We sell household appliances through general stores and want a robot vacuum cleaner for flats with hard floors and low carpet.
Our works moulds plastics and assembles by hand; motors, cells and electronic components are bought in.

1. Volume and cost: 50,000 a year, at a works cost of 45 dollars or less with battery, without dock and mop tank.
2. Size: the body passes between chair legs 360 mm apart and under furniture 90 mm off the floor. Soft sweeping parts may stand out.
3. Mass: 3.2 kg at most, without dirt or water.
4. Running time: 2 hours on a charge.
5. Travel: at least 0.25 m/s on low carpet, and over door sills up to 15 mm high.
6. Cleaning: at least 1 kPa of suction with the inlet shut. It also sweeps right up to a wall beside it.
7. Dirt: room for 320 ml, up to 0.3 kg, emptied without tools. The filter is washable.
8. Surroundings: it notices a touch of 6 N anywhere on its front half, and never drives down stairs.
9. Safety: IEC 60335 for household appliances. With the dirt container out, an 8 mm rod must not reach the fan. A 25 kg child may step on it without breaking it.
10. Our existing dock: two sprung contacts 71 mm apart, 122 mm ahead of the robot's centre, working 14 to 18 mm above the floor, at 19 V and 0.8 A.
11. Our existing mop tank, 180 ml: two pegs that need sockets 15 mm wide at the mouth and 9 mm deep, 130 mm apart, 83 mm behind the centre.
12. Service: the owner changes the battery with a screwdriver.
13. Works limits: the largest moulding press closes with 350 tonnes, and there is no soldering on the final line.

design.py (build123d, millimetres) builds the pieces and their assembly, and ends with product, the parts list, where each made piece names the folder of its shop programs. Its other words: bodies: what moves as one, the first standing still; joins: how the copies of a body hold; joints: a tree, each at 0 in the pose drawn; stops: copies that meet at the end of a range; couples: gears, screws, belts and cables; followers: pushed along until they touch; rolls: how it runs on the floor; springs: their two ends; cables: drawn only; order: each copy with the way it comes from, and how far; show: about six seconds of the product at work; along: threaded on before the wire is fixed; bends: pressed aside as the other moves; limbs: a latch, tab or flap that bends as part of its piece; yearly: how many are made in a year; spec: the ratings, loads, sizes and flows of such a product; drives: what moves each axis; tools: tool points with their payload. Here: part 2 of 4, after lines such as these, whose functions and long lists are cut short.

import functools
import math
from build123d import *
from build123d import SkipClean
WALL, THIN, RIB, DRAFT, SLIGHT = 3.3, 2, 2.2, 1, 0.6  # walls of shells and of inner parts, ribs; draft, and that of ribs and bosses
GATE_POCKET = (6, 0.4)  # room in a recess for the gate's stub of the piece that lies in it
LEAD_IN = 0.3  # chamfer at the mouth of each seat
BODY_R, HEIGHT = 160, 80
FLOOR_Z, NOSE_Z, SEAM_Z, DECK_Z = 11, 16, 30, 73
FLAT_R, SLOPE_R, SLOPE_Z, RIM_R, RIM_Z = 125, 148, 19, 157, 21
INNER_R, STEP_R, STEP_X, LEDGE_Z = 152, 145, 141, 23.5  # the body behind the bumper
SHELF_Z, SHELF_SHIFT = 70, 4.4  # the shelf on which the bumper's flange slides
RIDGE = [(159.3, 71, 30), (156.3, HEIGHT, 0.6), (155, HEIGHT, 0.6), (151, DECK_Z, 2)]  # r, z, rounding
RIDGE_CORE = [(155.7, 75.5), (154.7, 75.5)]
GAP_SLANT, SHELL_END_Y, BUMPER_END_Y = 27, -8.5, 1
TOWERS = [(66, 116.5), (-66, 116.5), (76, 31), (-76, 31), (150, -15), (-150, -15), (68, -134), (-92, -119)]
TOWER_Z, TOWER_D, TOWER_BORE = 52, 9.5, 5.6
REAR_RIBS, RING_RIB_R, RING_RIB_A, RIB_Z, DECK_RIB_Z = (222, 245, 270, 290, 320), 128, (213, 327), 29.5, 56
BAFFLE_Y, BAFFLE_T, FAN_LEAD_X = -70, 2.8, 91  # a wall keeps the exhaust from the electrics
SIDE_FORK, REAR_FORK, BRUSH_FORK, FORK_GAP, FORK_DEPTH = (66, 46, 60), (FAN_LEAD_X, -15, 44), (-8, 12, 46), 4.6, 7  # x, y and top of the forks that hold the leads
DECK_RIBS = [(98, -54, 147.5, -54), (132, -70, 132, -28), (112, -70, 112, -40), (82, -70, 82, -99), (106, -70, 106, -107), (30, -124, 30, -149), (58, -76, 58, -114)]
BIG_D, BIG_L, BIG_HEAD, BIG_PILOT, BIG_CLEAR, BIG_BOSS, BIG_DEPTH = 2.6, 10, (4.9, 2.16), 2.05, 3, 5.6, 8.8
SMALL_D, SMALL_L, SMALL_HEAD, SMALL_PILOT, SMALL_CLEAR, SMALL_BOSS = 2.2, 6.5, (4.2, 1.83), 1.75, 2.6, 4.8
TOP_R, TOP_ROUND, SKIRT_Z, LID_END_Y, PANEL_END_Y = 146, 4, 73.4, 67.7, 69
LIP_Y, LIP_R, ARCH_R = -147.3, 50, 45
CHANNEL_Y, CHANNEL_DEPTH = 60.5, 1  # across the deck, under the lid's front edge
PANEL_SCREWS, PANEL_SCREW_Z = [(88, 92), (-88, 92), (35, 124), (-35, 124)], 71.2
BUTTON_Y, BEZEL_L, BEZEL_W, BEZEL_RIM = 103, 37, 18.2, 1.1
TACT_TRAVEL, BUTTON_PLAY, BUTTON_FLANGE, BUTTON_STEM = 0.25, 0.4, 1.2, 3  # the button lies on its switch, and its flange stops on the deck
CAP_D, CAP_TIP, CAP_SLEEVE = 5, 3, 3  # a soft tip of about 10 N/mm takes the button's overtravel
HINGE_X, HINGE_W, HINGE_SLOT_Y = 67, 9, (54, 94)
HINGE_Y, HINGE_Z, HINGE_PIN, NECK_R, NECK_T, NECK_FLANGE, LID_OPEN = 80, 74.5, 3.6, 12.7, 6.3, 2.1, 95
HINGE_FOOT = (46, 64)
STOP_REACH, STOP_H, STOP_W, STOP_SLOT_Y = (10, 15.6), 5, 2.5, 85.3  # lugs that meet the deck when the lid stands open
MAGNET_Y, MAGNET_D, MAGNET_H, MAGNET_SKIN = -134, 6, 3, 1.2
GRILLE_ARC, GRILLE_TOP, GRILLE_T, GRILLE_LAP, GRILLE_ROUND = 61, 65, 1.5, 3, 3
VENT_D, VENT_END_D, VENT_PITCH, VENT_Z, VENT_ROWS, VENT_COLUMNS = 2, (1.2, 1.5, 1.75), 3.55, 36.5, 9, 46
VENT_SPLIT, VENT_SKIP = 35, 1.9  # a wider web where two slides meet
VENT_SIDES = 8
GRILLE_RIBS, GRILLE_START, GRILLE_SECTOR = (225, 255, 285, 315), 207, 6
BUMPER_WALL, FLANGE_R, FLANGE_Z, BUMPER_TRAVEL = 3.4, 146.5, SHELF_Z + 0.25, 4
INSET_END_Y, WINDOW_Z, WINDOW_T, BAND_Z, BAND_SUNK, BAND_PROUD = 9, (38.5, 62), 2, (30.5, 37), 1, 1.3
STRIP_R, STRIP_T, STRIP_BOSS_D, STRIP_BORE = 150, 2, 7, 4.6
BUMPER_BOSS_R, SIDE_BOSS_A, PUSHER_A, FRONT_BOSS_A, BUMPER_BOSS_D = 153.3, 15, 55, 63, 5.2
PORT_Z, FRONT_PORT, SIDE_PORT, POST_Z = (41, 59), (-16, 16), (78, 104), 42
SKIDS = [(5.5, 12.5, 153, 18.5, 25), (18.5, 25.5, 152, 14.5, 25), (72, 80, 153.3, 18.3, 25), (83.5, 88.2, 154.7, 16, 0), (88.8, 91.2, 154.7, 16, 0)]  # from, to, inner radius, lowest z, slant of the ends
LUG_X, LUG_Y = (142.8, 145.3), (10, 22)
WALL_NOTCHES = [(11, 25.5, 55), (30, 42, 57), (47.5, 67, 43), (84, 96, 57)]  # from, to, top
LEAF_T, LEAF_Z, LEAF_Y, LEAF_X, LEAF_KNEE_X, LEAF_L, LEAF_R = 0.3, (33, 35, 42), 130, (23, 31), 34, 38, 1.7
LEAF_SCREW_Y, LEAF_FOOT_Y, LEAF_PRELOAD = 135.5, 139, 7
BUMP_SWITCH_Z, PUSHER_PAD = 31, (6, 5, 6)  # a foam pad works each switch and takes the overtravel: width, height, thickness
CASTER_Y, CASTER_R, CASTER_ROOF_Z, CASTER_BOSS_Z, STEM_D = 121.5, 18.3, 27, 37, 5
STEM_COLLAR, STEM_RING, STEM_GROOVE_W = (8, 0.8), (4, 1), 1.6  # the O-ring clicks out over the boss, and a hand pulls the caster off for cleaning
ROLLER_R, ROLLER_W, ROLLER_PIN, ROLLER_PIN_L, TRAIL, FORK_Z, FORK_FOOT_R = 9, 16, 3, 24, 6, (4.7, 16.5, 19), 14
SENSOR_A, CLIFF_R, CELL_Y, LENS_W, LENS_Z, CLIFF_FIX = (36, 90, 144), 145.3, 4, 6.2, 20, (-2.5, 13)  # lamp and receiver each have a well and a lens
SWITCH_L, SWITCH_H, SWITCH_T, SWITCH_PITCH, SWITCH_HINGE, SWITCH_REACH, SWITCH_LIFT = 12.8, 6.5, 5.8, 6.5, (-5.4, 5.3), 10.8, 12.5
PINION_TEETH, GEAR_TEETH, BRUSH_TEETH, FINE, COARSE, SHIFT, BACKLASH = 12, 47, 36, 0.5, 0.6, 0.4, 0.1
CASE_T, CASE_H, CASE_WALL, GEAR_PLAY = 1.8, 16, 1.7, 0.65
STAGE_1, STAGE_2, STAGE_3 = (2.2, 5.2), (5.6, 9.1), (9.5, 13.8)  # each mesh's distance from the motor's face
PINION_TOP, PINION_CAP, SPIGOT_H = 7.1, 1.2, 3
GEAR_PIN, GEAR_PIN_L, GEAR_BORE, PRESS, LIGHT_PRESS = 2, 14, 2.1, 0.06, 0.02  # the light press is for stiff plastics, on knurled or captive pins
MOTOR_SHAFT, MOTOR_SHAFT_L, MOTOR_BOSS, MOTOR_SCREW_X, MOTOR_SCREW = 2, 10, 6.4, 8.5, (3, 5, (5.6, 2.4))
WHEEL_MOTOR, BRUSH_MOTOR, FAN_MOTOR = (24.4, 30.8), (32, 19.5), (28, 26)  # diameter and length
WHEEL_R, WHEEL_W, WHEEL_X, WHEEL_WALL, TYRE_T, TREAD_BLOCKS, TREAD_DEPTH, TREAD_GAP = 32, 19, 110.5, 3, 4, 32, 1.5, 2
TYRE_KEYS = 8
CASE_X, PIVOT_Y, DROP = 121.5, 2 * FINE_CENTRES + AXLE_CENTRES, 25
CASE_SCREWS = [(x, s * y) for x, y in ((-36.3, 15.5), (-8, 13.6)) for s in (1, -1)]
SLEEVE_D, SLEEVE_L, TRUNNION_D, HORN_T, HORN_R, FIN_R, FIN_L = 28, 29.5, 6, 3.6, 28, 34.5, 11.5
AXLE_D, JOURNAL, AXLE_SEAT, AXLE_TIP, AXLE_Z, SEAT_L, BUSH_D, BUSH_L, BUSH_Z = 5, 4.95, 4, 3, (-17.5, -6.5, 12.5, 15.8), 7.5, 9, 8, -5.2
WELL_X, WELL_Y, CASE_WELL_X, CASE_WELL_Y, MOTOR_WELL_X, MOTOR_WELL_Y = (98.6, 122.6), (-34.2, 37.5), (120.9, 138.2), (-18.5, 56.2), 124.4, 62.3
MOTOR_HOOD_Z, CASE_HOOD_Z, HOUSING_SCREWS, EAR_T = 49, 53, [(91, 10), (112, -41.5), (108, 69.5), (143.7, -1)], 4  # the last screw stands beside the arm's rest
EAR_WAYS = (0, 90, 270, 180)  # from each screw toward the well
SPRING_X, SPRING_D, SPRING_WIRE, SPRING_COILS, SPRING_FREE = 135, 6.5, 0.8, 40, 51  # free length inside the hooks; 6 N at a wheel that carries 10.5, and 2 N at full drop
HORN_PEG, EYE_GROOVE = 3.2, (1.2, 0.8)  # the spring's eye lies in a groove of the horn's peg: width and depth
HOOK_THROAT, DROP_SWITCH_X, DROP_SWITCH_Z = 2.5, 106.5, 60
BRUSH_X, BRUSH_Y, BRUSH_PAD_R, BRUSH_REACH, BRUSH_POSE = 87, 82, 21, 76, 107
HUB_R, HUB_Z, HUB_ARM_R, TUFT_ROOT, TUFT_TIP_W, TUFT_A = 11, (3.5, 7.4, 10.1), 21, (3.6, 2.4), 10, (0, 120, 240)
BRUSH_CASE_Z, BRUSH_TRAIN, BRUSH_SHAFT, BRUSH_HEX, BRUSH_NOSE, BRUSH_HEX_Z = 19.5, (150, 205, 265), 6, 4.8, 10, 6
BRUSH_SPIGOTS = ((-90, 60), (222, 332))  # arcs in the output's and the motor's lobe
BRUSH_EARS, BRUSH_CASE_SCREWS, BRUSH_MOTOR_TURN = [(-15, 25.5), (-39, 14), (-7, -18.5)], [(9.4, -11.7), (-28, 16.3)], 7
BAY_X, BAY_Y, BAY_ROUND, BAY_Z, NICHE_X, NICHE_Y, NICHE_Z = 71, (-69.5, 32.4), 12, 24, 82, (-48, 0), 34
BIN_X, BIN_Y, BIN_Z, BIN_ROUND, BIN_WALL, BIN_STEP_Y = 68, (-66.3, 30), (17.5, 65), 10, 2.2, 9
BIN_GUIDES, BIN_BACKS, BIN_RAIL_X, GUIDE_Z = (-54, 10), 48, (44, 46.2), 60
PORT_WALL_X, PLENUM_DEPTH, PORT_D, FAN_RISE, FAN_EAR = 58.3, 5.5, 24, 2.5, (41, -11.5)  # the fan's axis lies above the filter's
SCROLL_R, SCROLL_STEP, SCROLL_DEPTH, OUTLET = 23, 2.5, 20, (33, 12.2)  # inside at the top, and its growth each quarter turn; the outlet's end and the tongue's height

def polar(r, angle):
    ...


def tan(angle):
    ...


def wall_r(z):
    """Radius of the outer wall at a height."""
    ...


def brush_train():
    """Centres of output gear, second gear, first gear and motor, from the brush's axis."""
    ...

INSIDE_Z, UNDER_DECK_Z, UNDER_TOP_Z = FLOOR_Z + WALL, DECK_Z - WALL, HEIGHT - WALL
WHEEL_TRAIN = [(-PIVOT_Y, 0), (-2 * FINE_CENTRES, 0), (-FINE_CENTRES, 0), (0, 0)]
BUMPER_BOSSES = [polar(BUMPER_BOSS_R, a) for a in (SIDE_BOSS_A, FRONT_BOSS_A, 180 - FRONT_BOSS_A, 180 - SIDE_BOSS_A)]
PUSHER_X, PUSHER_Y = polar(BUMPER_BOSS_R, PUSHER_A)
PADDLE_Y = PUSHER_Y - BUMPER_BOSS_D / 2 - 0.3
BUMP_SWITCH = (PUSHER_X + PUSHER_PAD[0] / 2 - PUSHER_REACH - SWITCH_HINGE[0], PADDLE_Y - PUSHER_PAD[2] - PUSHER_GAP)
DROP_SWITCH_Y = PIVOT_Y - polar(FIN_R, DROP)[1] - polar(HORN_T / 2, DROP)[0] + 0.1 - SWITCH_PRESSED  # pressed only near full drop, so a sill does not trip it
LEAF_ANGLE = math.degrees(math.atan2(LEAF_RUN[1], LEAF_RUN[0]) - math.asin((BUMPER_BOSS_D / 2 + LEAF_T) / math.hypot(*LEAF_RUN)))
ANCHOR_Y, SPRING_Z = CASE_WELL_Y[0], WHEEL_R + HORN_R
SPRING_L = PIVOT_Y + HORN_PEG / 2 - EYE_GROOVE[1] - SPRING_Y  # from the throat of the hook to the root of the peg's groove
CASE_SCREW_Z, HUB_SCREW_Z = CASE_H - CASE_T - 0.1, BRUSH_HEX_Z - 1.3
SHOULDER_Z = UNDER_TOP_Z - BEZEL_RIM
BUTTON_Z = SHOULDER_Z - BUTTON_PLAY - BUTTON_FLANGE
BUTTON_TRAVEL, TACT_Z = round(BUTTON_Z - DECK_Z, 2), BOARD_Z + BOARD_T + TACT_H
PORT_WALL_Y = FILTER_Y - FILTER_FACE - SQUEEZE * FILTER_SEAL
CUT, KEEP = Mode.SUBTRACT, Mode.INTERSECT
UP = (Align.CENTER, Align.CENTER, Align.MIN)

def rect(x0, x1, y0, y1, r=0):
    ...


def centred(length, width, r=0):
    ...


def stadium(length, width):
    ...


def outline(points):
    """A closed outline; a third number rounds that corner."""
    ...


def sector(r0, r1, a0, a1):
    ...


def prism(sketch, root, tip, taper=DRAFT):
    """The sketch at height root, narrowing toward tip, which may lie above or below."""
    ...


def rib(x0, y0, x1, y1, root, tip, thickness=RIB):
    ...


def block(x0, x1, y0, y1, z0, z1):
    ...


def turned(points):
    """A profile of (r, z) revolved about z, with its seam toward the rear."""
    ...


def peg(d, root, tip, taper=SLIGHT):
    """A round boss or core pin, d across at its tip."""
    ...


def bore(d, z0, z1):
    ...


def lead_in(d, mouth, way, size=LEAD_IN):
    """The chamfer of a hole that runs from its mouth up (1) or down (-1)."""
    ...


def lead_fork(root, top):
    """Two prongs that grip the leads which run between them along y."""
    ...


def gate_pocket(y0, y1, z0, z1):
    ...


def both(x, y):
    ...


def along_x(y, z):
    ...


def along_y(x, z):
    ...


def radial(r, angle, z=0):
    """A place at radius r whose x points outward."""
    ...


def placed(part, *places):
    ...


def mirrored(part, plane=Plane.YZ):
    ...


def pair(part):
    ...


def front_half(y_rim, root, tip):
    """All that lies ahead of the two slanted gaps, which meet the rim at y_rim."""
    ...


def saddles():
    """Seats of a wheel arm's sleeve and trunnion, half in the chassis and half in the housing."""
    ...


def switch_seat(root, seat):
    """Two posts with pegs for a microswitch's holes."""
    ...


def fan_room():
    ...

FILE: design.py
# Upper shell and top

def bay(wall):
    """The bin's well, with a niche at each side for the clips."""
    top = DECK_Z - 0.5 if wall else DECK_Z + 0.5
    with BuildPart() as well:
        add(prism(rect(-BAY_X - wall, BAY_X + wall, BAY_Y[0] - wall, BAY_Y[1] + wall, BAY_ROUND + wall), top, BAY_Z if wall else BAY_Z - 1))
        add(prism(rect(-NICHE_X - wall, NICHE_X + wall, NICHE_Y[0] - wall, NICHE_Y[1] + wall, 3 + wall), top, NICHE_Z - wall))
    return well.part


def port_opening():
    """The side of the well that the port wall closes."""
    return prism(rect(-PORT_WALL_X - 0.9, PORT_WALL_X + 0.9, BAY_Y[0] - 4, BAY_Y[0] + 4), BAY_Z - 1, UNDER_DECK_Z, SLIGHT)


def grille_opening(grow=0):
    with BuildPart() as opening:
        add(prism(sector(BODY_R - 9, BODY_R + 5, 270 - GRILLE_ARC - grow / 2.8, 270 + GRILLE_ARC + grow / 2.8), SEAM_Z - 1, GRILLE_TOP + grow, SLIGHT))
        fillet(opening.faces().sort_by(Axis.Z)[-1].edges().sort_by(SortBy.LENGTH)[:2], GRILLE_ROUND + grow)
    return opening.part


def wall_notches():
    notches = [prism(sector(INNER_R - 6, INNER_R + 2, a0, a1), SEAM_Z - 1, top, 3) for a0, a1, top in WALL_NOTCHES]
    return notches + [mirrored(n) for n in notches[:-1]]


@functools.cache
def shell_skin():
    with BuildPart() as relief:  # room for the bumper
        add(turned([(INNER_R, SEAM_Z - 2), (INNER_R - 0.7, SHELF_Z), (100, SHELF_Z), (100, HEIGHT + 2), (176, HEIGHT + 2), (176, SEAM_Z - 2)]))
        with Locations((0, -SHELF_SHIFT)):
            add(peg(2 * TOP_R - 0.2, SHELF_Z - 1, HEIGHT + 3, DRAFT), mode=CUT)
        add(front_half(SHELL_END_Y - 0.5, HEIGHT + 1, SEAM_Z - 1), mode=KEEP)
    with BuildPart() as skin:
        add(turned([(0, SEAM_Z), (BODY_R, SEAM_Z), *RIDGE, (0, DECK_Z)]))
        add(relief.part, mode=CUT)
    return skin.part


@functools.cache
def shell_room():
    with BuildPart() as front_wall:
        add(turned([(INNER_R - WALL, SEAM_Z - 3), (INNER_R - WALL - 0.7, SHELF_Z - WALL), (100, SHELF_Z - WALL), (100, HEIGHT + 2), (176, HEIGHT + 2), (176, SEAM_Z - 3)]))
        with Locations((0, -SHELF_SHIFT)):
            add(peg(2 * (TOP_R - WALL) - 0.2, SHELF_Z - WALL - 1, HEIGHT + 3, DRAFT), mode=CUT)
        add(front_half(SHELL_END_Y - 3.3, HEIGHT + 1, SEAM_Z - 2), mode=KEEP)
    with BuildPart() as room:
        add(turned([(0, SEAM_Z - 1), (wall_r(SEAM_Z - 1) - WALL, SEAM_Z - 1), (wall_r(UNDER_DECK_Z) - WALL, UNDER_DECK_Z), *RIDGE_CORE, (RIDGE[3][0] + 1.3, UNDER_DECK_Z), (0, UNDER_DECK_Z)]))
        add(front_wall.part, mode=CUT)
    return room.part


def hinge_bearings(root):
    """Half bearings for the lid's pins, standing on the deck or hanging from the front panel."""
    with BuildPart() as bearings:
        with Locations(*[(s * HINGE_X + t * (HINGE_W / 2 + 1.5), HINGE_Y) for s in (1, -1) for t in (1, -1)]):
            add(prism(centred(2.2, HINGE_PIN + 5), root, HINGE_Z, SLIGHT))
        with Locations(along_x(HINGE_Y, HINGE_Z)):
            add(bore(HINGE_PIN + 0.2, -2 * HINGE_X, 2 * HINGE_X), mode=CUT)
    return bearings.part


def shell_ribs():
    """Ribs and bosses that hang from the deck or from the hollow of the ridge."""
    root, behind = RIDGE_CORE[0][1] + 0.5, PORT_WALL_Y - THIN - 0.05 - RIB / 2
    half = [*[rib(*ends, root, DECK_RIB_Z) for ends in DECK_RIBS], rib(BAY_X - 5.5, BAFFLE_Y, 141.5, BAFFLE_Y, root, SEAM_Z, BAFFLE_T),
            rib(SCROLL_R + 4.5, behind, PORT_WALL_X - 8, behind, UNDER_DECK_Z + 0.5, UNDER_DECK_Z - 4)]  # backs the port wall
    for x, y, seat in ((BUMP_SWITCH[0], BUMP_SWITCH[1] + 1, BUMP_SWITCH_Z), (DROP_SWITCH_X, DROP_SWITCH_Y + 1, DROP_SWITCH_Z)):  # keep the switches on their pegs
        half += placed(peg(3.6, root, seat + SWITCH_T + 0.2), (x, y))
    stays = [rib(*polar(RING_RIB_R, a), *polar(wall_r(GRILLE_TOP) - WALL - GRILLE_T, a), root, GRILLE_TOP - 1) for a in GRILLE_RIBS]  # back the grille's upper edge
    with BuildPart() as ribs:
        add([*half, *map(mirrored, half), *stays, prism(sector(RING_RIB_R - RIB / 2, RING_RIB_R + RIB / 2, *RING_RIB_A), root, DECK_RIB_Z - 1, SLIGHT)])
        add(placed(peg(BIG_BOSS, root, TOWER_Z), *TOWERS))
        add(shell_skin(), mode=KEEP)
    return ribs.part


def bin_guides():
    """Ribs in the well, each with a lead-in; the front ones hold the bin against the filter seal."""
    with BuildPart() as guides:
        add([prism(rect(BIN_X - 0.15, BAY_X + 1, y - 1.3, y + 1.3), BAY_Z, GUIDE_Z, SLIGHT) for y in BIN_GUIDES])
        add(prism(rect(BIN_BACKS - 1.3, BIN_BACKS + 1.3, BIN_Y[1] - 0.4, BAY_Y[1] + 1), BAY_Z, GUIDE_Z, SLIGHT))
        add(prism(rect(0, BIN_X + 2.4, BIN_Y[0], BIN_Y[1] + 1.5), GUIDE_Z + 0.5, GUIDE_Z - 5, 25), mode=CUT)
        mirror(about=Plane.YZ)
    return guides.part


def make_upper_shell():
    with BuildPart() as shell:
        add(shell_skin())
        add([shell_room(), grille_opening(), *wall_notches()], mode=CUT)
        add([bay(WALL), shell_ribs(), hinge_bearings(DECK_Z - 0.5), *placed(peg(MAGNET_D + 3, UNDER_DECK_Z + 0.5, UNDER_DECK_Z - 2.5), (0, MAGNET_Y))])
        add([bay(0), port_opening(), fan_room(),
             prism(rect(-TOP_R + 10, TOP_R - 10, CHANNEL_Y - 0.5, PANEL_END_Y), DECK_Z + 0.5, DECK_Z - CHANNEL_DEPTH, 30),
             *pair(block(HINGE_X - HINGE_W / 2 - 0.3, HINGE_X + HINGE_W / 2 + 0.3, *HINGE_SLOT_Y, UNDER_DECK_Z - 1, DECK_Z + 3)),
             *pair(block(HINGE_X - HINGE_W / 2 - STOP_W - 0.4, HINGE_X + HINGE_W / 2 + STOP_W + 0.4, STOP_SLOT_Y, HINGE_SLOT_Y[1], UNDER_DECK_Z - 1, DECK_Z + 3)),  # lets the lugs in
             *placed(prism(centred(BEZEL_L - 15, BEZEL_W - 10, 2), UNDER_DECK_Z - 1, DECK_Z + 1), (0, BUTTON_Y)),  # the button's stem and light pass here
             *placed(bore(BIG_PILOT, TOWER_Z - 1, TOWER_Z + BIG_DEPTH), *TOWERS),
             *placed(bore(MAGNET_D + 0.2, UNDER_DECK_Z - 3, DECK_Z - MAGNET_SKIN), (0, MAGNET_Y)), *placed(bore(SMALL_CLEAR, UNDER_DECK_Z - 1, DECK_Z + 1), *PANEL_SCREWS),
             *placed(bore(SMALL_BOSS, UNDER_DECK_Z - 1, PANEL_SCREW_Z), *PANEL_SCREWS),
             *placed(bore(HINGE_PIN + 0.2, -HINGE_W, HINGE_W), *[Location((x, 0, 0)) * along_x(HINGE_Y, HINGE_Z) for x in (HINGE_X, -HINGE_X)])], mode=CUT)
        add(bin_guides())
    return shell.part


def vent_pins(under=0):
    """Core pins of the grille, by their slide; each is narrowed by the slant at which it meets the outside."""
    pins = {"rear": [], "right": [], "left": []}
    for row in range(VENT_ROWS):
        z, last = VENT_Z + row * VENT_PITCH * math.sqrt(3) / 2, VENT_COLUMNS - (0.5 if row % 2 else row in (0, VENT_ROWS - 1))
        for column in (k - last for k in range(int(2 * last) + 1)):
            from_end, side = int(last - abs(column)), (column > VENT_SPLIT) - (column < -VENT_SPLIT)
            d = VENT_END_D[from_end] if from_end < len(VENT_END_D) else VENT_D
            angle = (column * VENT_PITCH + side * VENT_SKIP) / BODY_R
            outward, way = Vector(math.sin(angle), -math.cos(angle)), Vector(side, abs(side) - 1)
            with BuildPart() as pin:
                with BuildSketch(Plane(outward * wall_r(z) + (0, 0, z), x_dir=(0, 0, 1), z_dir=way).offset(1.2)):
                    Polygon(*[(u, v * outward.dot(way)) for u, v in (polar((d - under) / 2, 360 * n / VENT_SIDES) for n in range(VENT_SIDES))], align=None)
                extrude(amount=-4.4)
            pins[("rear", "right", "left")[side]].append(pin.part)
    return pins


def cone_ring(outer, inner, z0, z1):
    """A ring that follows the outer wall, from outer to inner beneath its surface."""
    return turned([(wall_r(z0) - inner, z0), (wall_r(z0) - outer, z0), (wall_r(z1) - outer, z1), (wall_r(z1) - inner, z1)])


def grille_blank():
    """The grille before its holes, with its faces kept in narrow sectors."""
    with BuildPart() as lap:  # lies behind the shell's wall
        add(cone_ring(WALL + 0.1, WALL + GRILLE_T, SEAM_Z, GRILLE_TOP + GRILLE_LAP + 1).rotate(Axis.Z, 180))
        add(grille_opening(GRILLE_LAP), mode=KEEP)
    with BuildPart() as whole:
        add(cone_ring(0, WALL + 0.5, SEAM_Z, GRILLE_TOP + 1).rotate(Axis.Z, 180))
        add(grille_opening(-0.2), mode=KEEP)
        add(lap.part)
        with BuildPart(mode=CUT):
            add(cone_ring(GRILLE_T, 7, SEAM_Z - 2, GRILLE_TOP).rotate(Axis.Z, 180))
            add(grille_opening(-1.9), mode=KEEP)
    wedges = [prism(sector(FLAT_R, BODY_R + 5, a, a + GRILLE_SECTOR), 0, HEIGHT, 0) for a in range(GRILLE_START, 540 - GRILLE_START, GRILLE_SECTOR)]
    with SkipClean(), BuildPart() as blank:
        add([whole.part & wedge for wedge in wedges], clean=False)
    return blank.part


def make_rear_grille():
    blank, pins = grille_blank(), vent_pins()
    with SkipClean(), BuildPart() as grille:
        add(blank, clean=False)
        add(pins["rear"] + pins["right"] + pins["left"], clean=False, mode=CUT)
    return grille.part


def top_disc():
    """Lid and front panel are cut from this one shallow dish."""
    return turned([(0, UNDER_TOP_Z), (TOP_R - WALL - 0.1, UNDER_TOP_Z, TOP_ROUND - WALL), (TOP_R - WALL, SKIRT_Z), (TOP_R, SKIRT_Z), (TOP_R - 0.2, HEIGHT, TOP_ROUND), (0, HEIGHT)])


def finger_arch():
    return bore(2 * ARCH_R, -TOP_R - 5, -TOP_R + 9).moved(along_y(0, UNDER_TOP_Z - 0.1 - ARCH_R))


def make_lid():
    with BuildPart() as lid:
        add(top_disc())
        add(prism(rect(-150, 150, -150, LID_END_Y + 0.1), SKIRT_Z - 1, HEIGHT + 1), mode=KEEP)
        with BuildPart():  # the finger lip
            with Locations((0, LIP_Y + LIP_R)):
                add(turned([(0, SKIRT_Z), (LIP_R, SKIRT_Z), (LIP_R - 0.2, HEIGHT, 1.5), (0, HEIGHT)]))
            add(bore(2 * TOP_R - WALL - 1, DECK_Z, UNDER_TOP_Z + 0.5), mode=CUT)
        add(finger_arch(), mode=CUT)
        with Locations((0, MAGNET_Y)):  # the lid rests on this ring
            add(peg(MAGNET_D + 2.8, UNDER_TOP_Z + 0.5, DECK_Z))
            add(bore(MAGNET_D + 0.2, DECK_Z - 1, DECK_Z + MAGNET_H + 0.2), mode=CUT)
        for x in (HINGE_X, -HINGE_X):  # a low fence locates each hinge for welding
            add(block(x - HINGE_W / 2 - 1.2, x + HINGE_W / 2 + 1.2, HINGE_FOOT[0] - 1.2, HINGE_FOOT[1] - 5, UNDER_TOP_Z - 0.8, UNDER_TOP_Z + 0.5))
            add(block(x - HINGE_W / 2 - 0.1, x + HINGE_W / 2 + 0.1, HINGE_FOOT[0] - 0.1, HINGE_FOOT[1], UNDER_TOP_Z - 1, UNDER_TOP_Z), mode=CUT)
    return lid.part


def make_lid_hinge():
    """A gooseneck of I section; the lugs at its end bear on the deck's underside when the lid stands open."""
    under, deck, outer = UNDER_TOP_Z - HINGE_Z, UNDER_DECK_Z - HINGE_Z, NECK_R + NECK_T
    arm = 180 + LID_OPEN + math.degrees(math.atan2(STOP_H / 2 - deck, sum(STOP_REACH) / 2))
    hub, half, web, foot = under - 0.25, NECK_T / 2, NECK_FLANGE / 2, HINGE_FOOT[0] - HINGE_Y
    with BuildSketch() as side:
        with Locations(radial(0, arm)):
            add(outline([(0, 0.2 - hub), (NECK_R, -half), (outer + 1, -half), (outer + 1, half), (NECK_R, half), (0, hub - 0.2)]))
        Circle(outer, mode=KEEP)
        add(sector(NECK_R, outer, 174, arm))
        Circle(hub)
        add(outline([(foot, under), (foot, under - 1.2), (1 - outer, -2.2), (-NECK_R - 0.5, 0), (-NECK_R - 0.5, under)]))
    with BuildPart() as hinge:
        add(prism(side.sketch, 0, HINGE_W / 2, SLIGHT))
        add(bore(HINGE_PIN, 1, HINGE_W / 2 + 3))
        with Locations(radial(0, LID_OPEN) * Location((-sum(STOP_REACH) / 2, deck - STOP_H / 2))):
            add(prism(centred(STOP_REACH[1] - STOP_REACH[0], STOP_H + 0.1), 0, HINGE_W / 2 + STOP_W, SLIGHT))
            add(prism(centred(2.6, 2, 0.5), HINGE_W, web, SLIGHT), mode=CUT)
        add(prism(sector(NECK_R + NECK_FLANGE, outer - NECK_FLANGE, 180, arm - 13), HINGE_W / 2 + 0.5, web), mode=CUT)
        with Locations(radial(0, arm)):
            add(prism(rect(4.5, NECK_R - 2.2, -0.7, 0.7, 0.5), HINGE_W / 2 + 0.5, web), mode=CUT)
        mirror(about=Plane.XY)
    return hinge.part


def make_front_panel():
    with BuildPart() as rear_wall:
        add(prism(rect(-150, 150, PANEL_END_Y - 1, PANEL_END_Y + THIN + 0.05), UNDER_TOP_Z + 0.5, SKIRT_Z, SLIGHT))
        add(bore(2 * TOP_R - WALL, DECK_Z, HEIGHT), mode=KEEP)
    with BuildPart() as panel:
        add(top_disc())
        add(rear_wall.part)
        add(prism(rect(-150, 150, PANEL_END_Y, 150), DECK_Z, HEIGHT + 1), mode=KEEP)
        add(hinge_bearings(UNDER_TOP_Z + 0.5))
        with Locations(*PANEL_SCREWS):
            add(peg(SMALL_BOSS, UNDER_TOP_Z + 0.5, DECK_Z))
            add(bore(SMALL_PILOT, DECK_Z - 1, PANEL_SCREW_Z + SMALL_L + 0.6), mode=CUT)
        with Locations((0, BUTTON_Y)):
            add(prism(stadium(BEZEL_L + 0.2, BEZEL_W + 0.2), UNDER_TOP_Z - 1, HEIGHT + 1, 0), mode=CUT)
    return panel.part


def make_button_bezel():
    with BuildPart() as bezel:
        add(prism(stadium(BEZEL_L + 4.4, BEZEL_W + 4.4), DECK_Z, UNDER_TOP_Z))
        add(prism(stadium(BEZEL_L, BEZEL_W), UNDER_TOP_Z, HEIGHT + 0.2))
        chamfer(bezel.faces().sort_by(Axis.Z)[-1].edges(), 0.3)
        add(prism(stadium(BEZEL_L + 1.6, BEZEL_W + 1.6), DECK_Z - 0.5, SHOULDER_Z), mode=CUT)
        add(prism(stadium(BEZEL_L - 2 * BEZEL_RIM + 0.1, BEZEL_W - 2 * BEZEL_RIM + 0.1), SHOULDER_Z - 0.5, HEIGHT + 1, SLIGHT), mode=CUT)
    return bezel.part


def make_button():
    less = 2 * BEZEL_RIM + 0.4
    with BuildPart() as button:
        add(prism(stadium(BEZEL_L - less, BEZEL_W - less), BUTTON_Z + 0.5, HEIGHT + 0.1, SLIGHT))
        fillet(button.faces().sort_by(Axis.Z)[-1].edges(), 0.4)
        add(prism(stadium(BEZEL_L, BEZEL_W), BUTTON_Z, BUTTON_Z + BUTTON_FLANGE))
        add(prism(stadium(BEZEL_L - less - 3, BEZEL_W - less - 3), BUTTON_Z - 1, HEIGHT - 1.8), mode=CUT)
        add(peg(BUTTON_STEM, HEIGHT - 1, TACT_Z + CAP_TIP))
    return button.part


def make_button_cap():
    with BuildPart() as cap:
        add(peg(CAP_D, CAP_TIP + CAP_SLEEVE, 0, DRAFT))
        add([peg(BUTTON_STEM - 0.1, CAP_TIP + CAP_SLEEVE + 1, CAP_TIP), lead_in(BUTTON_STEM, CAP_TIP + CAP_SLEEVE, -1)], mode=CUT)
    return cap.part

# Bumper

def inset(z0, z1, depth, proud, play=0):
    """The window, the band, or with play the recess of either: its edges flare outward and its ends are rounded."""
    z0, z1, flare = z0 - play, z1 + play, (depth + proud) * tan(10)
    with BuildPart() as strip:
        add(turned([(wall_r(z0) - depth, z0 + flare), (wall_r(z0) + proud, z0), (wall_r(z1) + proud, z1), (wall_r(z1) - depth, z1 - flare)]))
        with BuildSketch(Plane.YZ):
            add(rect(INSET_END_Y - play, 175, z0 - 0.3, z1 + 0.3, 3))
        extrude(amount=175, both=True, mode=KEEP)
    return strip.part


def bumper_ports():
    """Openings behind the window for the sensors: the one ahead, and the right one of the pair at the sides."""
    return [prism(rect(*span, *PORT_Z, 2), BODY_R + 2, math.sqrt((INNER_R + 3) ** 2 - span[1] ** 2) - 1).moved(place) for span, place in ((FRONT_PORT, along_y(0, 0)), (SIDE_PORT, along_x(0, 0)))]


def bumper_posts():
    return [radial(BUMPER_BOSS_R, b) for a in (SIDE_BOSS_A, FRONT_BOSS_A, PUSHER_A) for b in (a, 180 - a)]


def make_bumper():
    front, side = bumper_ports()
    with BuildPart() as hollow:  # of the ridge, bridged over each post
        add(turned([(RIDGE[3][0] + 1.3, FLANGE_Z), *RIDGE_CORE[::-1], (wall_r(FLANGE_Z) - BUMPER_WALL, FLANGE_Z)]))
        with Locations(*bumper_posts()):
            add(prism(centred(12, BUMPER_BOSS_D + 0.6), HEIGHT, FLANGE_Z - 1), mode=CUT)
    with BuildPart() as bumper:
        add(turned([(BODY_R - BUMPER_WALL, SEAM_Z), (BODY_R, SEAM_Z), *RIDGE, (FLANGE_R, DECK_Z), (FLANGE_R, FLANGE_Z), (wall_r(FLANGE_Z) - BUMPER_WALL, FLANGE_Z)]))
        add(hollow.part, mode=CUT)
        add(front_half(BUMPER_END_Y, SEAM_Z - 1, HEIGHT + 1), mode=KEEP)
        for n, post in enumerate(bumper_posts()):
            low = SEAM_Z + (n >= len(BUMPER_BOSSES))  # the last two work the switches
            with Locations(post):
                add([peg(BUMPER_BOSS_D, POST_Z, low), prism(rect(1.5, 4.2, -1, 1), POST_Z, low, SLIGHT)])
        add(pair(prism(rect(PUSHER_X - PUSHER_PAD[0] / 2 - 0.3, PUSHER_X + PUSHER_PAD[0] / 2 + 0.3, PADDLE_Y - 0.1, PUSHER_Y - 1), POST_Z, BUMP_SWITCH_Z, SLIGHT)))  # a flat for each pad
        with Locations(*bumper_posts()):
            add(bore(SMALL_PILOT, SEAM_Z - 1, POST_Z - 2), mode=CUT)
        add([inset(*WINDOW_Z, WINDOW_T + 0.05, 0.5, 0.25), inset(*BAND_Z, BAND_SUNK + 0.05, BAND_PROUD, 0.05), front, *pair(side)], mode=CUT)
        add(gate_pocket(wall_r(WINDOW_Z[1]) - WINDOW_T + 0.3, BODY_R + 1, WINDOW_Z[1] - 1, WINDOW_Z[1] + 0.25 + GATE_POCKET[1]), mode=CUT)
    return bumper.part


def make_bumper_window():
    return inset(*WINDOW_Z, WINDOW_T, 0)


def make_bumper_band():
    return inset(*BAND_Z, BAND_SUNK, BAND_PROUD)


def skid(a0, a1, r, z, slant):
    half = r * math.sin(math.radians(a1 - a0) / 2)
    with BuildPart() as piece:
        add(prism(sector(r, min(r + 3.4, RIM_R - 0.1), a0, a1), RIM_Z + 0.5, z, 4))
        if slant:
            with Locations(radial(r, (a0 + a1) / 2)):
                add(prism(centred(30, 2 * half), RIM_Z + 1, z - 1, slant), mode=KEEP)
    return piece.part


def make_bumper_strip():
    top = RIM_Z + STRIP_T
    with BuildPart() as strip:
        add(turned([(STRIP_R, RIM_Z), (RIM_R, RIM_Z), (BODY_R, SEAM_Z), (BODY_R - WALL, SEAM_Z), (RIM_R - 1.8, top), (STRIP_R, top)]))
        add(front_half(BUMPER_END_Y, SEAM_Z + 1, RIM_Z - 1), mode=KEEP)
        for a in SENSOR_A:  # the drop sensors look through these
            add(prism(sector(STRIP_R - 2, RIM_R - 2.5, a - 5.2, a + 5.2), RIM_Z - 1, top + 1, 0), mode=CUT)
        skids = [skid(*sizes) for sizes in SKIDS]
        add(skids + [mirrored(s) for s in skids[:-1]])
        add(pair(block(STEP_X + 0.6, STRIP_R + 1, LUG_Y[0] - 0.5, LUG_Y[1] + 2, RIM_Z, top)))
        add(pair(prism(rect(*LUG_X, LUG_Y[0] - 0.03, LUG_Y[1] + 0.03), top - 1, LEDGE_Z + WALL + 1.5, SLIGHT)))
        with Locations(*BUMPER_BOSSES):
            add(peg(STRIP_BOSS_D, RIM_Z, SEAM_Z))
            add([peg(STRIP_BORE, RIM_Z - 4, SEAM_Z - CASE_T), bore(SMALL_CLEAR, SEAM_Z - 3, SEAM_Z + 1)], mode=CUT)
    return strip.part


def make_right_bumper_leaf_spring():
    foot, low, high = LEAF_Z
    tip = Vector(LEAF_KNEE_X, LEAF_Y) + Vector(*polar(LEAF_L, LEAF_ANGLE))
    with BuildPart() as leaf:
        with BuildSketch(Plane.XY.offset(low)):
            with BuildLine():
                FilletPolyline((LEAF_X[0], LEAF_Y), (LEAF_KNEE_X, LEAF_Y), tip, radius=LEAF_R + LEAF_T)
                offset(amount=LEAF_T, side=Side.LEFT)
            make_face()
        extrude(amount=high - low)
        with BuildSketch(Plane.YZ.offset(LEAF_X[0])):
            with Locations((LEAF_Y + LEAF_R + LEAF_T, low)):
                add(sector(LEAF_R, LEAF_R + LEAF_T, 180, 270))
            add(rect(LEAF_Y + LEAF_R + LEAF_T, LEAF_FOOT_Y, foot, foot + LEAF_T))
        extrude(amount=LEAF_X[1] - LEAF_X[0])
        with Locations((sum(LEAF_X) / 2, LEAF_SCREW_Y)):
            add(bore(SMALL_CLEAR, foot - 1, foot + 1), mode=CUT)
    return leaf.part


def make_left_bumper_leaf_spring():
    return mirrored(make_right_bumper_leaf_spring())


# Gears, shared by the wheel and brush drives; z is the distance from the motor's face

@functools.cache
def teeth(module, count):
    """Involute outline, 20 degrees; pinions are shifted out and wheels in."""
    shift = SHIFT if count == PINION_TEETH else -SHIFT
    pitch = module * count / 2
    base, tip, root = pitch * math.cos(math.radians(20)), pitch + module * (1 + shift), pitch - module * (1.25 - shift)
    involute = lambda r: math.degrees(math.tan(math.acos(base / r)) - math.acos(base / r))
    half = lambda r: math.degrees((module * (math.pi / 2 + 2 * shift * tan(20)) - BACKLASH / 2) / (2 * pitch)) + involute(pitch) - involute(r)
    flank = (base, (2 * base + tip) / 3, tip)
    with BuildLine() as tooth:
        for s in (1, -1):
            ThreePointArc(*[polar(r, s * half(r)) for r in flank])
        Line(polar(tip, -half(tip)), polar(tip, half(tip)))
        ThreePointArc(polar(base, half(base)), polar(root, 180 / count), polar(base, 360 / count - half(base)))
    with BuildSketch() as sketch:
        make_face([edge.rotate(Axis.Z, 360 * k / count) for k in range(count) for edge in tooth.edges()])
    return sketch.sketch


def gear_r(module, count):
    return module * (count / 2 + 1 - SHIFT)


def pin_seat(pressed, mouth, way):
    """A gear's pin is pressed into the longer boss, located by the other, and shut in at both ends."""
    end, d = (CASE_H - GEAR_PIN_L) / 2 - (0 if pressed else 0.1), GEAR_PIN - LIGHT_PRESS if pressed else GEAR_PIN + 0.08
    return [bore(d, end, CASE_H - end), lead_in(d, mouth, way)]


def gear_bore(low, high):
    return [bore(GEAR_BORE, 0, CASE_H), lead_in(GEAR_BORE, low, 1), lead_in(GEAR_BORE, high, -1)]


def make_motor_pinion():
    """It is pressed on until the shaft's end bottoms in its closed hub."""
    low = STAGE_1[0] - 0.2
    with BuildPart() as pinion:
        add(prism(teeth(FINE, PINION_TEETH), low, PINION_TOP, 0))
        add(peg(MOTOR_SHAFT + 2.6, PINION_TOP, MOTOR_SHAFT_L + PINION_CAP))
        add([bore(MOTOR_SHAFT - PRESS, 0, MOTOR_SHAFT_L), lead_in(MOTOR_SHAFT - PRESS, low, 1)], mode=CUT)
    return pinion.part


def make_first_gear():
    with BuildPart() as gear:
        add(prism(teeth(FINE, GEAR_TEETH), *STAGE_1, 0))
        add(prism(teeth(FINE, PINION_TEETH), STAGE_1[1], STAGE_2[1] + 0.2, 0))
        add(turned([(4.6, STAGE_1[1] - 1.2), (9.2, STAGE_1[1] - 1.2), (9.4, STAGE_2[0]), (4.4, STAGE_2[0])]), mode=CUT)
        add(gear_bore(STAGE_1[0], STAGE_2[1] + 0.2), mode=CUT)
    return gear.part


def make_second_gear():
    with BuildPart() as gear:
        add(prism(teeth(FINE, GEAR_TEETH), *STAGE_2, 0))
        add(prism(teeth(COARSE, PINION_TEETH), STAGE_2[1], STAGE_3[1] + 0.2, 0))
        add(turned([(5.2, STAGE_2[1] - 1.5), (9.2, STAGE_2[1] - 1.5), (9.4, STAGE_3[0]), (5, STAGE_3[0])]), mode=CUT)
        add(gear_bore(STAGE_2[0], STAGE_3[1] + 0.2), mode=CUT)
    return gear.part


def make_axle_gear():
    with BuildPart() as gear:
        add(prism(teeth(COARSE, GEAR_TEETH), *STAGE_3, 0))
        add(turned([(4.3, STAGE_3[0] - 0.5), (11.2, STAGE_3[0] - 0.5), (11, STAGE_3[0] + 2), (4.5, STAGE_3[0] + 2)]), mode=CUT)
        add(peg(AXLE_D + 3.4, STAGE_3[0] + 2.5, BUSH_Z + BUSH_L + 0.2))
        add([bore(JOURNAL - PRESS, 0, CASE_H), peg(JOURNAL + 0.2, 0, STAGE_3[1] - SEAT_L)], mode=CUT)
    return gear.part


def make_brush_gear():
    face = BRUSH_CASE_Z + CASE_H
    with BuildPart() as gear:
        add(prism(teeth(COARSE, BRUSH_TEETH), *STAGE_3, 0))
        add(turned([(3.2, STAGE_3[0] - 0.5), (8, STAGE_3[0] - 0.5), (7.8, STAGE_3[0] + 2), (3.4, STAGE_3[0] + 2)]), mode=CUT)
        add(peg(3.4, STAGE_3[0] + 0.5, 0))  # runs in the cover
        add(peg(BRUSH_SHAFT - 0.2, STAGE_3[1] - 0.5, face - HUB_Z[2]))
        with BuildSketch() as drive:
            RegularPolygon(BRUSH_HEX / 2, 6, major_radius=False)
        add(prism(drive.sketch, face - HUB_Z[2], face - BRUSH_HEX_Z, SLIGHT))
        add(bore(SMALL_PILOT, STAGE_3[0] + 2, face), mode=CUT)
    return gear.part


# Wheel modules; an arm's origin is the motor's face, with z outboard and the axle toward -x

def arm_lobes(wall):
    """Centre and radius of each lobe of the gear case."""
    radii = [gear_r(COARSE, GEAR_TEETH) + GEAR_PLAY, *[gear_r(FINE, GEAR_TEETH) + GEAR_PLAY] * 2, 6]
    return [(at, r + wall) for at, r in [*zip(WHEEL_TRAIN, radii), ((0, MOTOR_SCREW_X), 3.2), ((0, -MOTOR_SCREW_X), 3.2)]]


def horn_peg():
    """The spring pulls its eye into a groove round the front half."""
    width, depth = EYE_GROOVE
    with BuildPart() as post:
        add(peg(HORN_PEG, 1, CASE_H))
        with BuildSketch(Plane.YZ):
            with Locations((HORN_PEG / 2, SPRING_X - CASE_X)):
                Rectangle(2 * depth, width)
        revolve(axis=Axis((0, 0, 0), (0, 0, -1)), revolution_arc=180, mode=CUT)
    return post.part


def make_right_gear_case():
    rim, seat = CASE_H - CASE_T, CASE_H - 3.4
    with BuildPart() as case:
        for at, r in arm_lobes(CASE_WALL):
            with Locations(at):
                add(peg(2 * r - 0.3, 0, rim))
        with Locations(*CASE_SCREWS):
            add(peg(SMALL_BOSS + 0.6, 0, seat))
        add(turned([(0, -SLEEVE_L), (SLEEVE_D / 2 - 0.33, -SLEEVE_L), (SLEEVE_D / 2, 0), (SLEEVE_D / 2 - 0.03, CASE_T), (0, CASE_T)]))
        add(prism(rect(-HORN_T / 2, HORN_T / 2, SLEEVE_D / 2 - 1.5, FIN_R), 0, -FIN_L, SLIGHT))  # works the drop switch
        add(prism(rect(-HORN_T / 2, HORN_T / 2, SLEEVE_D / 2 - 2, HORN_R + 2.5), 0, SPRING_X - CASE_X - 4, SLIGHT))
        with Locations((0, HORN_R)):
            add(horn_peg())
        with Locations(radial(0, -45), radial(0, -110)):  # thrust ribs
            add(prism(rect(SLEEVE_D / 2 - 1, SLEEVE_D / 2 + 1, -1, 1), 0, WELL_X[0] + 0.7 - CASE_X, SLIGHT))
        with Locations(WHEEL_TRAIN[0]):
            add(peg(BUSH_D + 3.6, 0, AXLE_Z[1] + 0.3))
        for at, r in arm_lobes(0):
            with Locations(at):
                add(peg(2 * r - 0.2, rim + 1, CASE_T), mode=CUT)
        for at, top, pressed in zip(WHEEL_TRAIN[1:3], (STAGE_2[0], STAGE_1[0]), (True, False)):
            with Locations(at):
                add(peg(4.4, 1, top - 0.2))
                add(pin_seat(pressed, top - 0.2, -1), mode=CUT)
        add([peg(WHEEL_MOTOR[0] + 0.2, -SLEEVE_L - 1, 0, 0.5), bore(MOTOR_BOSS + 0.1, -1, CASE_T + 1), lead_in(MOTOR_BOSS + 0.1, 0, 1)], mode=CUT)
        with Locations((0, MOTOR_SCREW_X), (0, -MOTOR_SCREW_X)):
            add(bore(3.4, -1, CASE_T + 1), mode=CUT)
        with Locations(WHEEL_TRAIN[0]):
            add([bore(BUSH_D - PRESS, BUSH_Z, CASE_T + 1), lead_in(BUSH_D - PRESS, CASE_T, -1, 2 * LEAD_IN), bore(AXLE_D + 1, AXLE_Z[1], 0)], mode=CUT)  # the bush stands on a shoulder
        with Locations(*CASE_SCREWS):
            add([bore(7.1, seat, CASE_H), bore(SMALL_PILOT, seat - SMALL_L, CASE_H)], mode=CUT)
    return case.part


def make_left_gear_case():
    return mirrored(make_right_gear_case(), Plane.XZ)


def make_gear_case_cover():
    rim, seat = CASE_H - CASE_T, CASE_H - 3.4
    with BuildPart() as cover:
        with BuildSketch(Plane.XY.offset(rim)):
            for at, r in arm_lobes(CASE_WALL):
                with Locations(at):
                    Circle(r)
        extrude(amount=CASE_T)
        add(peg(TRUNNION_D, CASE_H - 1, CASE_H + 3))
        add(peg(3, rim - 1, CASE_H + 1.5), mode=CUT)
        with Locations(WHEEL_TRAIN[2]):
            add(peg(4.8, rim + 1, STAGE_3[0]))
        with Locations(*CASE_SCREWS):
            add(turned([(0, seat), (3.35, seat), (3.4, rim), (3.4, CASE_H), (0, CASE_H)]))
            add([bore(SMALL_HEAD[0] + 0.3, CASE_SCREW_Z, CASE_H + 1), bore(SMALL_CLEAR, 0, CASE_H)], mode=CUT)
        for at, pressed, mouth in zip(WHEEL_TRAIN[1:3], (False, True), (rim, STAGE_3[0])):
            with Locations(at):
                add(pin_seat(pressed, mouth, 1), mode=CUT)
        with Locations(WHEEL_TRAIN[0]):
            add([bore(AXLE_TIP + 0.2, 0, CASE_H + 1), lead_in(AXLE_TIP + 0.2, rim, 1)], mode=CUT)
    return cover.part


def axle_profile():
    start, shoulder, neck, end = AXLE_Z
    return [(0, start), (AXLE_SEAT / 2 - 0.3, start), (AXLE_SEAT / 2, start + 0.5), (AXLE_SEAT / 2, shoulder), (JOURNAL / 2, shoulder + 0.9), (JOURNAL / 2, neck),
            (AXLE_TIP / 2, neck + 1.3), (AXLE_TIP / 2, end - 0.3), (AXLE_TIP / 2 - 0.3, end), (0, end)]


def make_axle():
    return turned(axle_profile())


def wheel_rim():
    """The wheel's outside, with a broken rib that keys the tyre moulded over it."""
    r, half = WHEEL_R - TYRE_T, WHEEL_W / 2
    with BuildPart() as rim:
        add(turned([(0, -half), (r - 0.2, -half), (r, -1.5), (r + 0.8, -1.4), (r + 0.85, 0), (r + 0.8, 1.4), (r, 1.5), (r - 0.2, half), (0, half)]))
        with PolarLocations(0, TYRE_KEYS):
            add(prism(sector(r, r + 2, 90 / TYRE_KEYS, 270 / TYRE_KEYS), -2, 2, 0), mode=CUT)
    return rim.part


def make_wheel():
    r, half, middle = WHEEL_R - TYRE_T - WHEEL_WALL, WHEEL_W / 2, WHEEL_X - CASE_X
    floor = AXLE_Z[0] - middle - 0.5
    with BuildPart() as wheel:
        add(wheel_rim())
        add(peg(2 * r - 0.4, half + 1, WHEEL_WALL - half), mode=CUT)
        add(peg(AXLE_SEAT + 4.6, 1 - half, AXLE_Z[1] - middle))
        with PolarLocations(0, 6):
            add(prism(rect(AXLE_SEAT - 1, r + 1, -0.8, 0.8), 1 - half, 2, SLIGHT))
        add([bore(AXLE_SEAT - PRESS, floor, half), peg(AXLE_SEAT + 0.2, half, floor + SEAT_L)], mode=CUT)
    return wheel.part


def make_tyre():
    with BuildSketch() as tread:
        Circle(WHEEL_R)
        with PolarLocations(WHEEL_R, TREAD_BLOCKS, 90 / TREAD_BLOCKS):
            Rectangle(2 * TREAD_DEPTH, TREAD_GAP, mode=CUT)
    with BuildPart() as tyre:
        add(prism(tread.sketch, 0, WHEEL_W / 2))
        add(prism(tread.sketch, 0, -WHEEL_W / 2).rotate(Axis.Z, 180 / TREAD_BLOCKS))  # the second row is staggered
        add(wheel_rim(), mode=CUT)
    return tyre.part


def hood(wall):
    """Hoods over wheel, motor and gear case: the room, or with a wall the outside."""
    base = WHEEL_R - (wall == 0)
    x0, x1 = WELL_X[0] + 0.2 - wall, WELL_X[1] - 0.2 + wall
    with BuildPart() as body:
        add(prism(rect(x0, x1, -50, 50), base, HEIGHT, SLIGHT))
        with Locations(along_x(0, WHEEL_R - 1.5)):
            add(bore(2 * (wall - WELL_Y[0] + 0.6), x0 - 1, x1 + 1), mode=KEEP)
        add(prism(rect(x0, MOTOR_WELL_X + wall, WHEEL_R / 2, MOTOR_WELL_Y + wall), base, MOTOR_HOOD_Z - THIN + wall, SLIGHT))
        add(prism(rect(CASE_WELL_X[0] - wall, CASE_WELL_X[1] - 0.1 + wall, CASE_WELL_Y[0] - wall, CASE_WELL_Y[1] + wall, 1 + wall), base, CASE_HOOD_Z - THIN + wall, SLIGHT))
    return body.part


def horn_slot():
    """The horn meets this slot's rear end at full drop."""
    stop = PIVOT_Y - HORN_T / 2 / math.cos(math.radians(DROP)) - (CASE_HOOD_Z - WHEEL_R) * tan(DROP)
    return prism(rect(CASE_X - FIN_L - 1, CASE_X + CASE_H + 1.1, stop - 0.05, PIVOT_Y + HORN_T / 2 + 0.6), CASE_HOOD_Z + 1, MOTOR_HOOD_Z - THIN - 1, 2)


def spring_hook():
    side = [(6, CASE_HOOD_Z - 1), (0.9, SPRING_Z - 4), (0.8, SPRING_Z + 3.5), (-4.2, SPRING_Z + 3.5), (-4.3, SPRING_Z + 1.5), (-HOOK_THROAT, SPRING_Z + 1), (-2.2, WHEEL_R), (-1, WHEEL_R), (-1, CASE_HOOD_Z - 1)]
    with BuildPart() as hook:
        with BuildSketch(Plane.YZ.offset(SPRING_X)):
            add(outline([(ANCHOR_Y + y, z) for y, z in side]))
        extrude(amount=3, both=True)
        add(prism(rect(SPRING_X - 2, SPRING_X + 2, ANCHOR_Y - 8, ANCHOR_Y + 8), WHEEL_R, HEIGHT, SLIGHT), mode=KEEP)
    return hook.part


def gusseted_ear():
    """Beside the arm's rest, it takes the wheel's load when someone steps on the robot."""
    top = CASE_HOOD_Z - 3
    with BuildPart() as ear:
        add(prism(rect(-5, 4.2, -5.6, 5.6), WHEEL_R, top, SLIGHT))
        add(prism(rect(-6, 6, -3.5, 3.5), top + 0.5, WHEEL_R + EAR_T, SLIGHT), mode=CUT)
        with BuildSketch(Plane.XZ):
            add(outline([(5, WHEEL_R + EAR_T), (5, top + 1), (-4, top + 1)]))
        extrude(amount=6, both=True, mode=CUT)
    return ear.part


def make_right_wheel_housing():
    with BuildPart() as housing:
        add(hood(THIN))
        for (x, y), way in zip(HOUSING_SCREWS[:3], EAR_WAYS):
            with Locations(Location((x, y, 0), (0, 0, way))):
                add(prism(rect(-4.4, 7, -4.4, 4.4, 4), WHEEL_R, WHEEL_R + EAR_T, SLIGHT))
        with Locations(HOUSING_SCREWS[3]):
            add(gusseted_ear())
        with Locations(*HOUSING_SCREWS):
            add([bore(BIG_BOSS + 0.3, WHEEL_R - 1, WHEEL_R + 1), bore(BIG_CLEAR, WHEEL_R, WHEEL_R + EAR_T + 1)], mode=CUT)
        with Locations((DROP_SWITCH_X, DROP_SWITCH_Y)):
            add(switch_seat(CASE_HOOD_Z, DROP_SWITCH_Z))
        add([hood(0), saddles(), horn_slot()], mode=CUT)
        top = WHEEL_R + arm_lobes(CASE_WALL)[0][1]
        add(block(CASE_X + CASE_H - 7, CASE_X + CASE_H + 1, -1.5, 1.5, top, CASE_HOOD_Z - 1))  # the arm rests against this rib
        add(spring_hook())
    return housing.part


def make_left_wheel_housing():
    return mirrored(make_right_wheel_housing())


def make_suspension_spring():
    with BuildPart() as spring:
        Cylinder(SPRING_D / 2, SPRING_L, align=UP)
        Cylinder(SPRING_D / 2 - SPRING_WIRE, SPRING_L, align=UP, mode=CUT)
    return spring.part


# Side brushes; a drive's origin is on the brush's axis, under the case

def brush_lobes(wall):
    radii = [gear_r(COARSE, BRUSH_TEETH), gear_r(FINE, GEAR_TEETH), gear_r(FINE, GEAR_TEETH), MOTOR_SCREW_X + 2.8]
    return [(at, r + GEAR_PLAY + wall) for at, r in zip(brush_train(), radii)]


def make_right_brush_case():
    rim, nose = CASE_H - CASE_T, FLOOR_Z - BRUSH_CASE_Z
    with BuildPart() as case:
        for at, r in brush_lobes(CASE_WALL):
            with Locations(at):
                add(peg(2 * r - 0.3, 0, rim))
        with Locations(*BRUSH_CASE_SCREWS):
            add(peg(SMALL_BOSS, 0, rim))
            add(bore(SMALL_PILOT, rim - SMALL_L, CASE_H), mode=CUT)
        add(peg(BRUSH_NOSE, 0, nose))
        for at, r in brush_lobes(0):
            with Locations(at):
                add(peg(2 * r - 0.2, rim + 1, CASE_T), mode=CUT)
        add(peg(BRUSH_NOSE - 1, 1, CASE_H - STAGE_3[1] - 0.15))
        with Locations(brush_train()[2]):
            add(peg(4.8, 1, CASE_H - STAGE_3[0]))
        for at, pressed, mouth in zip(brush_train()[1:3], (False, True), (CASE_T, CASE_H - STAGE_3[0])):
            with Locations(at):
                add(pin_seat(pressed, mouth, -1), mode=CUT)
        add([peg(BRUSH_SHAFT + 0.05, CASE_H, nose - 0.5), lead_in(BRUSH_SHAFT + 0.3, CASE_H - STAGE_3[1] - 0.15, -1)], mode=CUT)
    return case.part


def make_left_brush_case():
    return mirrored(make_right_brush_case())


def make_right_brush_cover():
    rim, motor = CASE_H - CASE_T, brush_train()[3]
    with BuildPart() as cover:
        with BuildSketch(Plane.XY.offset(rim)):
            for at, r in brush_lobes(CASE_WALL):
                with Locations(at):
                    Circle(r)
            for at in BRUSH_EARS + BRUSH_CASE_SCREWS:
                near = min(brush_train(), key=lambda c: math.dist(c, at))
                SlotCenterPoint(((at[0] + near[0]) / 2, (at[1] + near[1]) / 2), at, 8 if at in BRUSH_EARS else 6)
        extrude(amount=CASE_T)
        for at, top, pressed in zip(brush_train()[1:3], (STAGE_2[0], STAGE_1[0]), (True, False)):
            with Locations(at):
                add(peg(4.4, CASE_H - 1, CASE_H - top + 0.2))
                add(pin_seat(pressed, CASE_H - top + 0.2, 1), mode=CUT)
        for (at, r), arc in zip(brush_lobes(0)[::3], BRUSH_SPIGOTS):  # two tapered spigots find the case before the pins find their seats
            with Locations(at):
                add(prism(sector(r - 1.8, r + 0.05, *arc), rim + 0.5, rim - SPIGOT_H, 4))
        with Locations(Location((*BRUSH_FORK[:2], 0), (0, 0, 90))):
            add(lead_fork(CASE_H - 0.5, BRUSH_FORK[2] - BRUSH_CASE_Z))
        add([bore(3.65, 0, CASE_H + 1), lead_in(3.65, rim, 1)], mode=CUT)
        with Locations(Location(motor, BRUSH_MOTOR_TURN)):
            add([bore(MOTOR_BOSS + 0.1, 0, CASE_H + 1), lead_in(MOTOR_BOSS + 0.1, CASE_H, -1)], mode=CUT)
            with Locations(*both(MOTOR_SCREW_X, 0)):
                add(bore(3.4, 0, CASE_H + 1), mode=CUT)
        with Locations(*BRUSH_EARS):
            add(bore(BIG_CLEAR, 0, CASE_H + 1), mode=CUT)
        with Locations(*BRUSH_CASE_SCREWS):
            add(bore(SMALL_CLEAR, 0, CASE_H + 1), mode=CUT)
    return cover.part


def make_left_brush_cover():
    return mirrored(make_right_brush_cover())


def tuft_root(end):
    return block(HUB_R, end, -TUFT_ROOT[0] / 2, TUFT_ROOT[0] / 2, HUB_Z[1] - TUFT_ROOT[1] / 2, HUB_Z[1] + TUFT_ROOT[1] / 2)


def make_brush_hub():
    low, middle, top = HUB_Z
    with BuildPart() as hub:
        add(turned([(0, low), (HUB_R - 4, low, 2), (HUB_R, middle - 1.2), (HUB_R + 0.1, middle), (HUB_R, top), (0, top)]))
        with PolarLocations(0, 3):
            for z in (middle + 2.3, middle - 2.3):
                add(prism(rect(HUB_R - 2, HUB_ARM_R, -3, 3), middle, z, 3))
            add(tuft_root(HUB_ARM_R + 1), mode=CUT)
        add(turned([(4.6, top + 1), (HUB_R - 1.8, top + 1), (HUB_R - 2.1, middle - 0.5), (HUB_R - 4.2, low + 2), (4.8, low + 2)]), mode=CUT)
        with BuildSketch() as socket:
            RegularPolygon(BRUSH_HEX / 2 + 0.07, 6, major_radius=False)
        add(prism(socket.sketch, top + 0.5, BRUSH_HEX_Z, SLIGHT), mode=CUT)
        add([bore(SMALL_CLEAR, 0, top), bore(SMALL_HEAD[0] + 0.4, 0, HUB_SCREW_Z)], mode=CUT)  # the hexagon takes the torque; the screw only holds the hub on
    return hub.part


def make_bristle_tuft():
    start, z, half = HUB_ARM_R + 2, HUB_Z[1], TUFT_ROOT[1] / 2
    with BuildPart() as tuft:
        with BuildSketch(Plane.XZ):
            with BuildLine():
                upper = Spline((start, z + half), (34, 6.2), (46, 2.9), (58, 1.6), (BRUSH_REACH, 1.5), tangents=[(1, -0.05), (1, 0)])
                lower = Spline((start, z - half), (34, 4.2), (46, 1.3), (58, 0.2), (BRUSH_REACH, 0.1), tangents=[(1, -0.05), (1, 0)])
                Polyline(upper @ 0, (HUB_R, z + half), (HUB_R, z - half), lower @ 0)
                Line(upper @ 1, lower @ 1)
            make_face()
        extrude(amount=TUFT_TIP_W, both=True)
        side = [(HUB_R - 1, TUFT_ROOT[0] / 2), (start, TUFT_ROOT[0] / 2), (0.7 * BRUSH_REACH, 2.7), (BRUSH_REACH + 1, TUFT_TIP_W / 2)]
        with BuildSketch() as fan:
            add(outline(side + [(x, -y) for x, y in side[::-1]]))
            for k in (-1.5, -0.5, 0.5, 1.5):
                add(outline([(0.68 * BRUSH_REACH, k), (BRUSH_REACH + 2, k * TUFT_TIP_W / 4.6 - 0.4), (BRUSH_REACH + 2, k * TUFT_TIP_W / 4.6 + 0.4)]), mode=CUT)
        extrude(amount=FLOOR_Z, mode=KEEP)
    return tuft.part


# Caster; the origin is on the swivel's axis, on the floor

def make_caster_fork():
    low, waist, roof = FORK_Z
    well = lambda wall, z0: prism(rect(-ROLLER_W / 2 - 0.6 - wall, ROLLER_W / 2 + 0.6 + wall, -TRAIL - ROLLER_R - 0.8 - wall, ROLLER_R - TRAIL + 0.8 + wall, 3.6 + wall), z0, roof + wall, SLIGHT)
    with BuildPart() as cup:
        add(turned([(0, low), (FORK_FOOT_R, low, 1), (CASTER_R - 0.1, waist), (CASTER_R, roof), (0, roof)]))
    with BuildPart() as cheeks:
        add(well(THIN, low + 0.5))
        add(turned([(0, low), (FORK_FOOT_R - 0.6, low), (CASTER_R - 0.6, waist), (CASTER_R - 0.6, roof), (CASTER_R - 0.8, roof + 3), (0, roof + 3)]), mode=KEEP)
    with BuildPart() as fork:
        add(cup.part)
        add(turned([(0, low + THIN), (FORK_FOOT_R - 1.2, low + THIN), (CASTER_R - THIN, waist), (CASTER_R - THIN + 0.1, roof + 1), (0, roof + 1)]), mode=CUT)
        add(cheeks.part)
        add([well(0, low - 1), prism(rect(-ROLLER_W / 2 - 0.5, ROLLER_W / 2 + 0.5, -CASTER_R - 1, -TRAIL), low - 1, waist, SLIGHT)], mode=CUT)
        add(peg(STEM_D + 4.4, roof + 1, CASTER_ROOF_Z - STEM_COLLAR[1]))
        add([bore(STEM_D - PRESS, roof - 1, CASTER_ROOF_Z + 1), lead_in(STEM_D - PRESS, CASTER_ROOF_Z - STEM_COLLAR[1], -1)], mode=CUT)
        with Locations(along_x(-TRAIL, ROLLER_R)):
            add(bore(ROLLER_PIN - PRESS, -CASTER_R, CASTER_R), mode=CUT)
    return fork.part


def make_caster_roller():
    half = ROLLER_W / 2
    with BuildPart() as roller:
        with BuildSketch(Plane.XZ):
            with BuildLine():
                ThreePointArc((ROLLER_R - 1.3, -half), (ROLLER_R, 0), (ROLLER_R - 1.3, half))
                Polyline((ROLLER_R - 1.3, half), (ROLLER_PIN / 2 + 0.1, half), (ROLLER_PIN / 2 + 0.1, -half), (ROLLER_R - 1.3, -half))
            make_face()
            for s in (1, -1):
                add(outline([(3.3, s * half), (6.1, s * half), (5.9, s), (3.6, s)]), mode=CUT)
        revolve(axis=Axis.Z)
    return roller.part


def stem_profile():
    """The stem is pressed into the fork up to its collar, which bears on the chassis."""
    low, under, tip, r, collar = FORK_Z[2] + 0.5, CASTER_ROOF_Z - STEM_COLLAR[1], CASTER_BOSS_Z + STEM_GROOVE_W + 1.8, STEM_D / 2, STEM_COLLAR[0] / 2
    return [(0, low), (r - 0.4, low), (r, low + 0.6), (r, under), (collar, under), (collar, CASTER_ROOF_Z), (r, CASTER_ROOF_Z), (r, tip - 0.6), (r - 0.4, tip), (0, tip)]


def make_caster_stem():
    with BuildPart() as stem:
        add(turned(stem_profile()))
        with Locations((0, 0, CASTER_BOSS_Z)):
            add(ring(STEM_D + 1, STEM_RING[0], STEM_GROOVE_W), mode=CUT)
    return stem.part
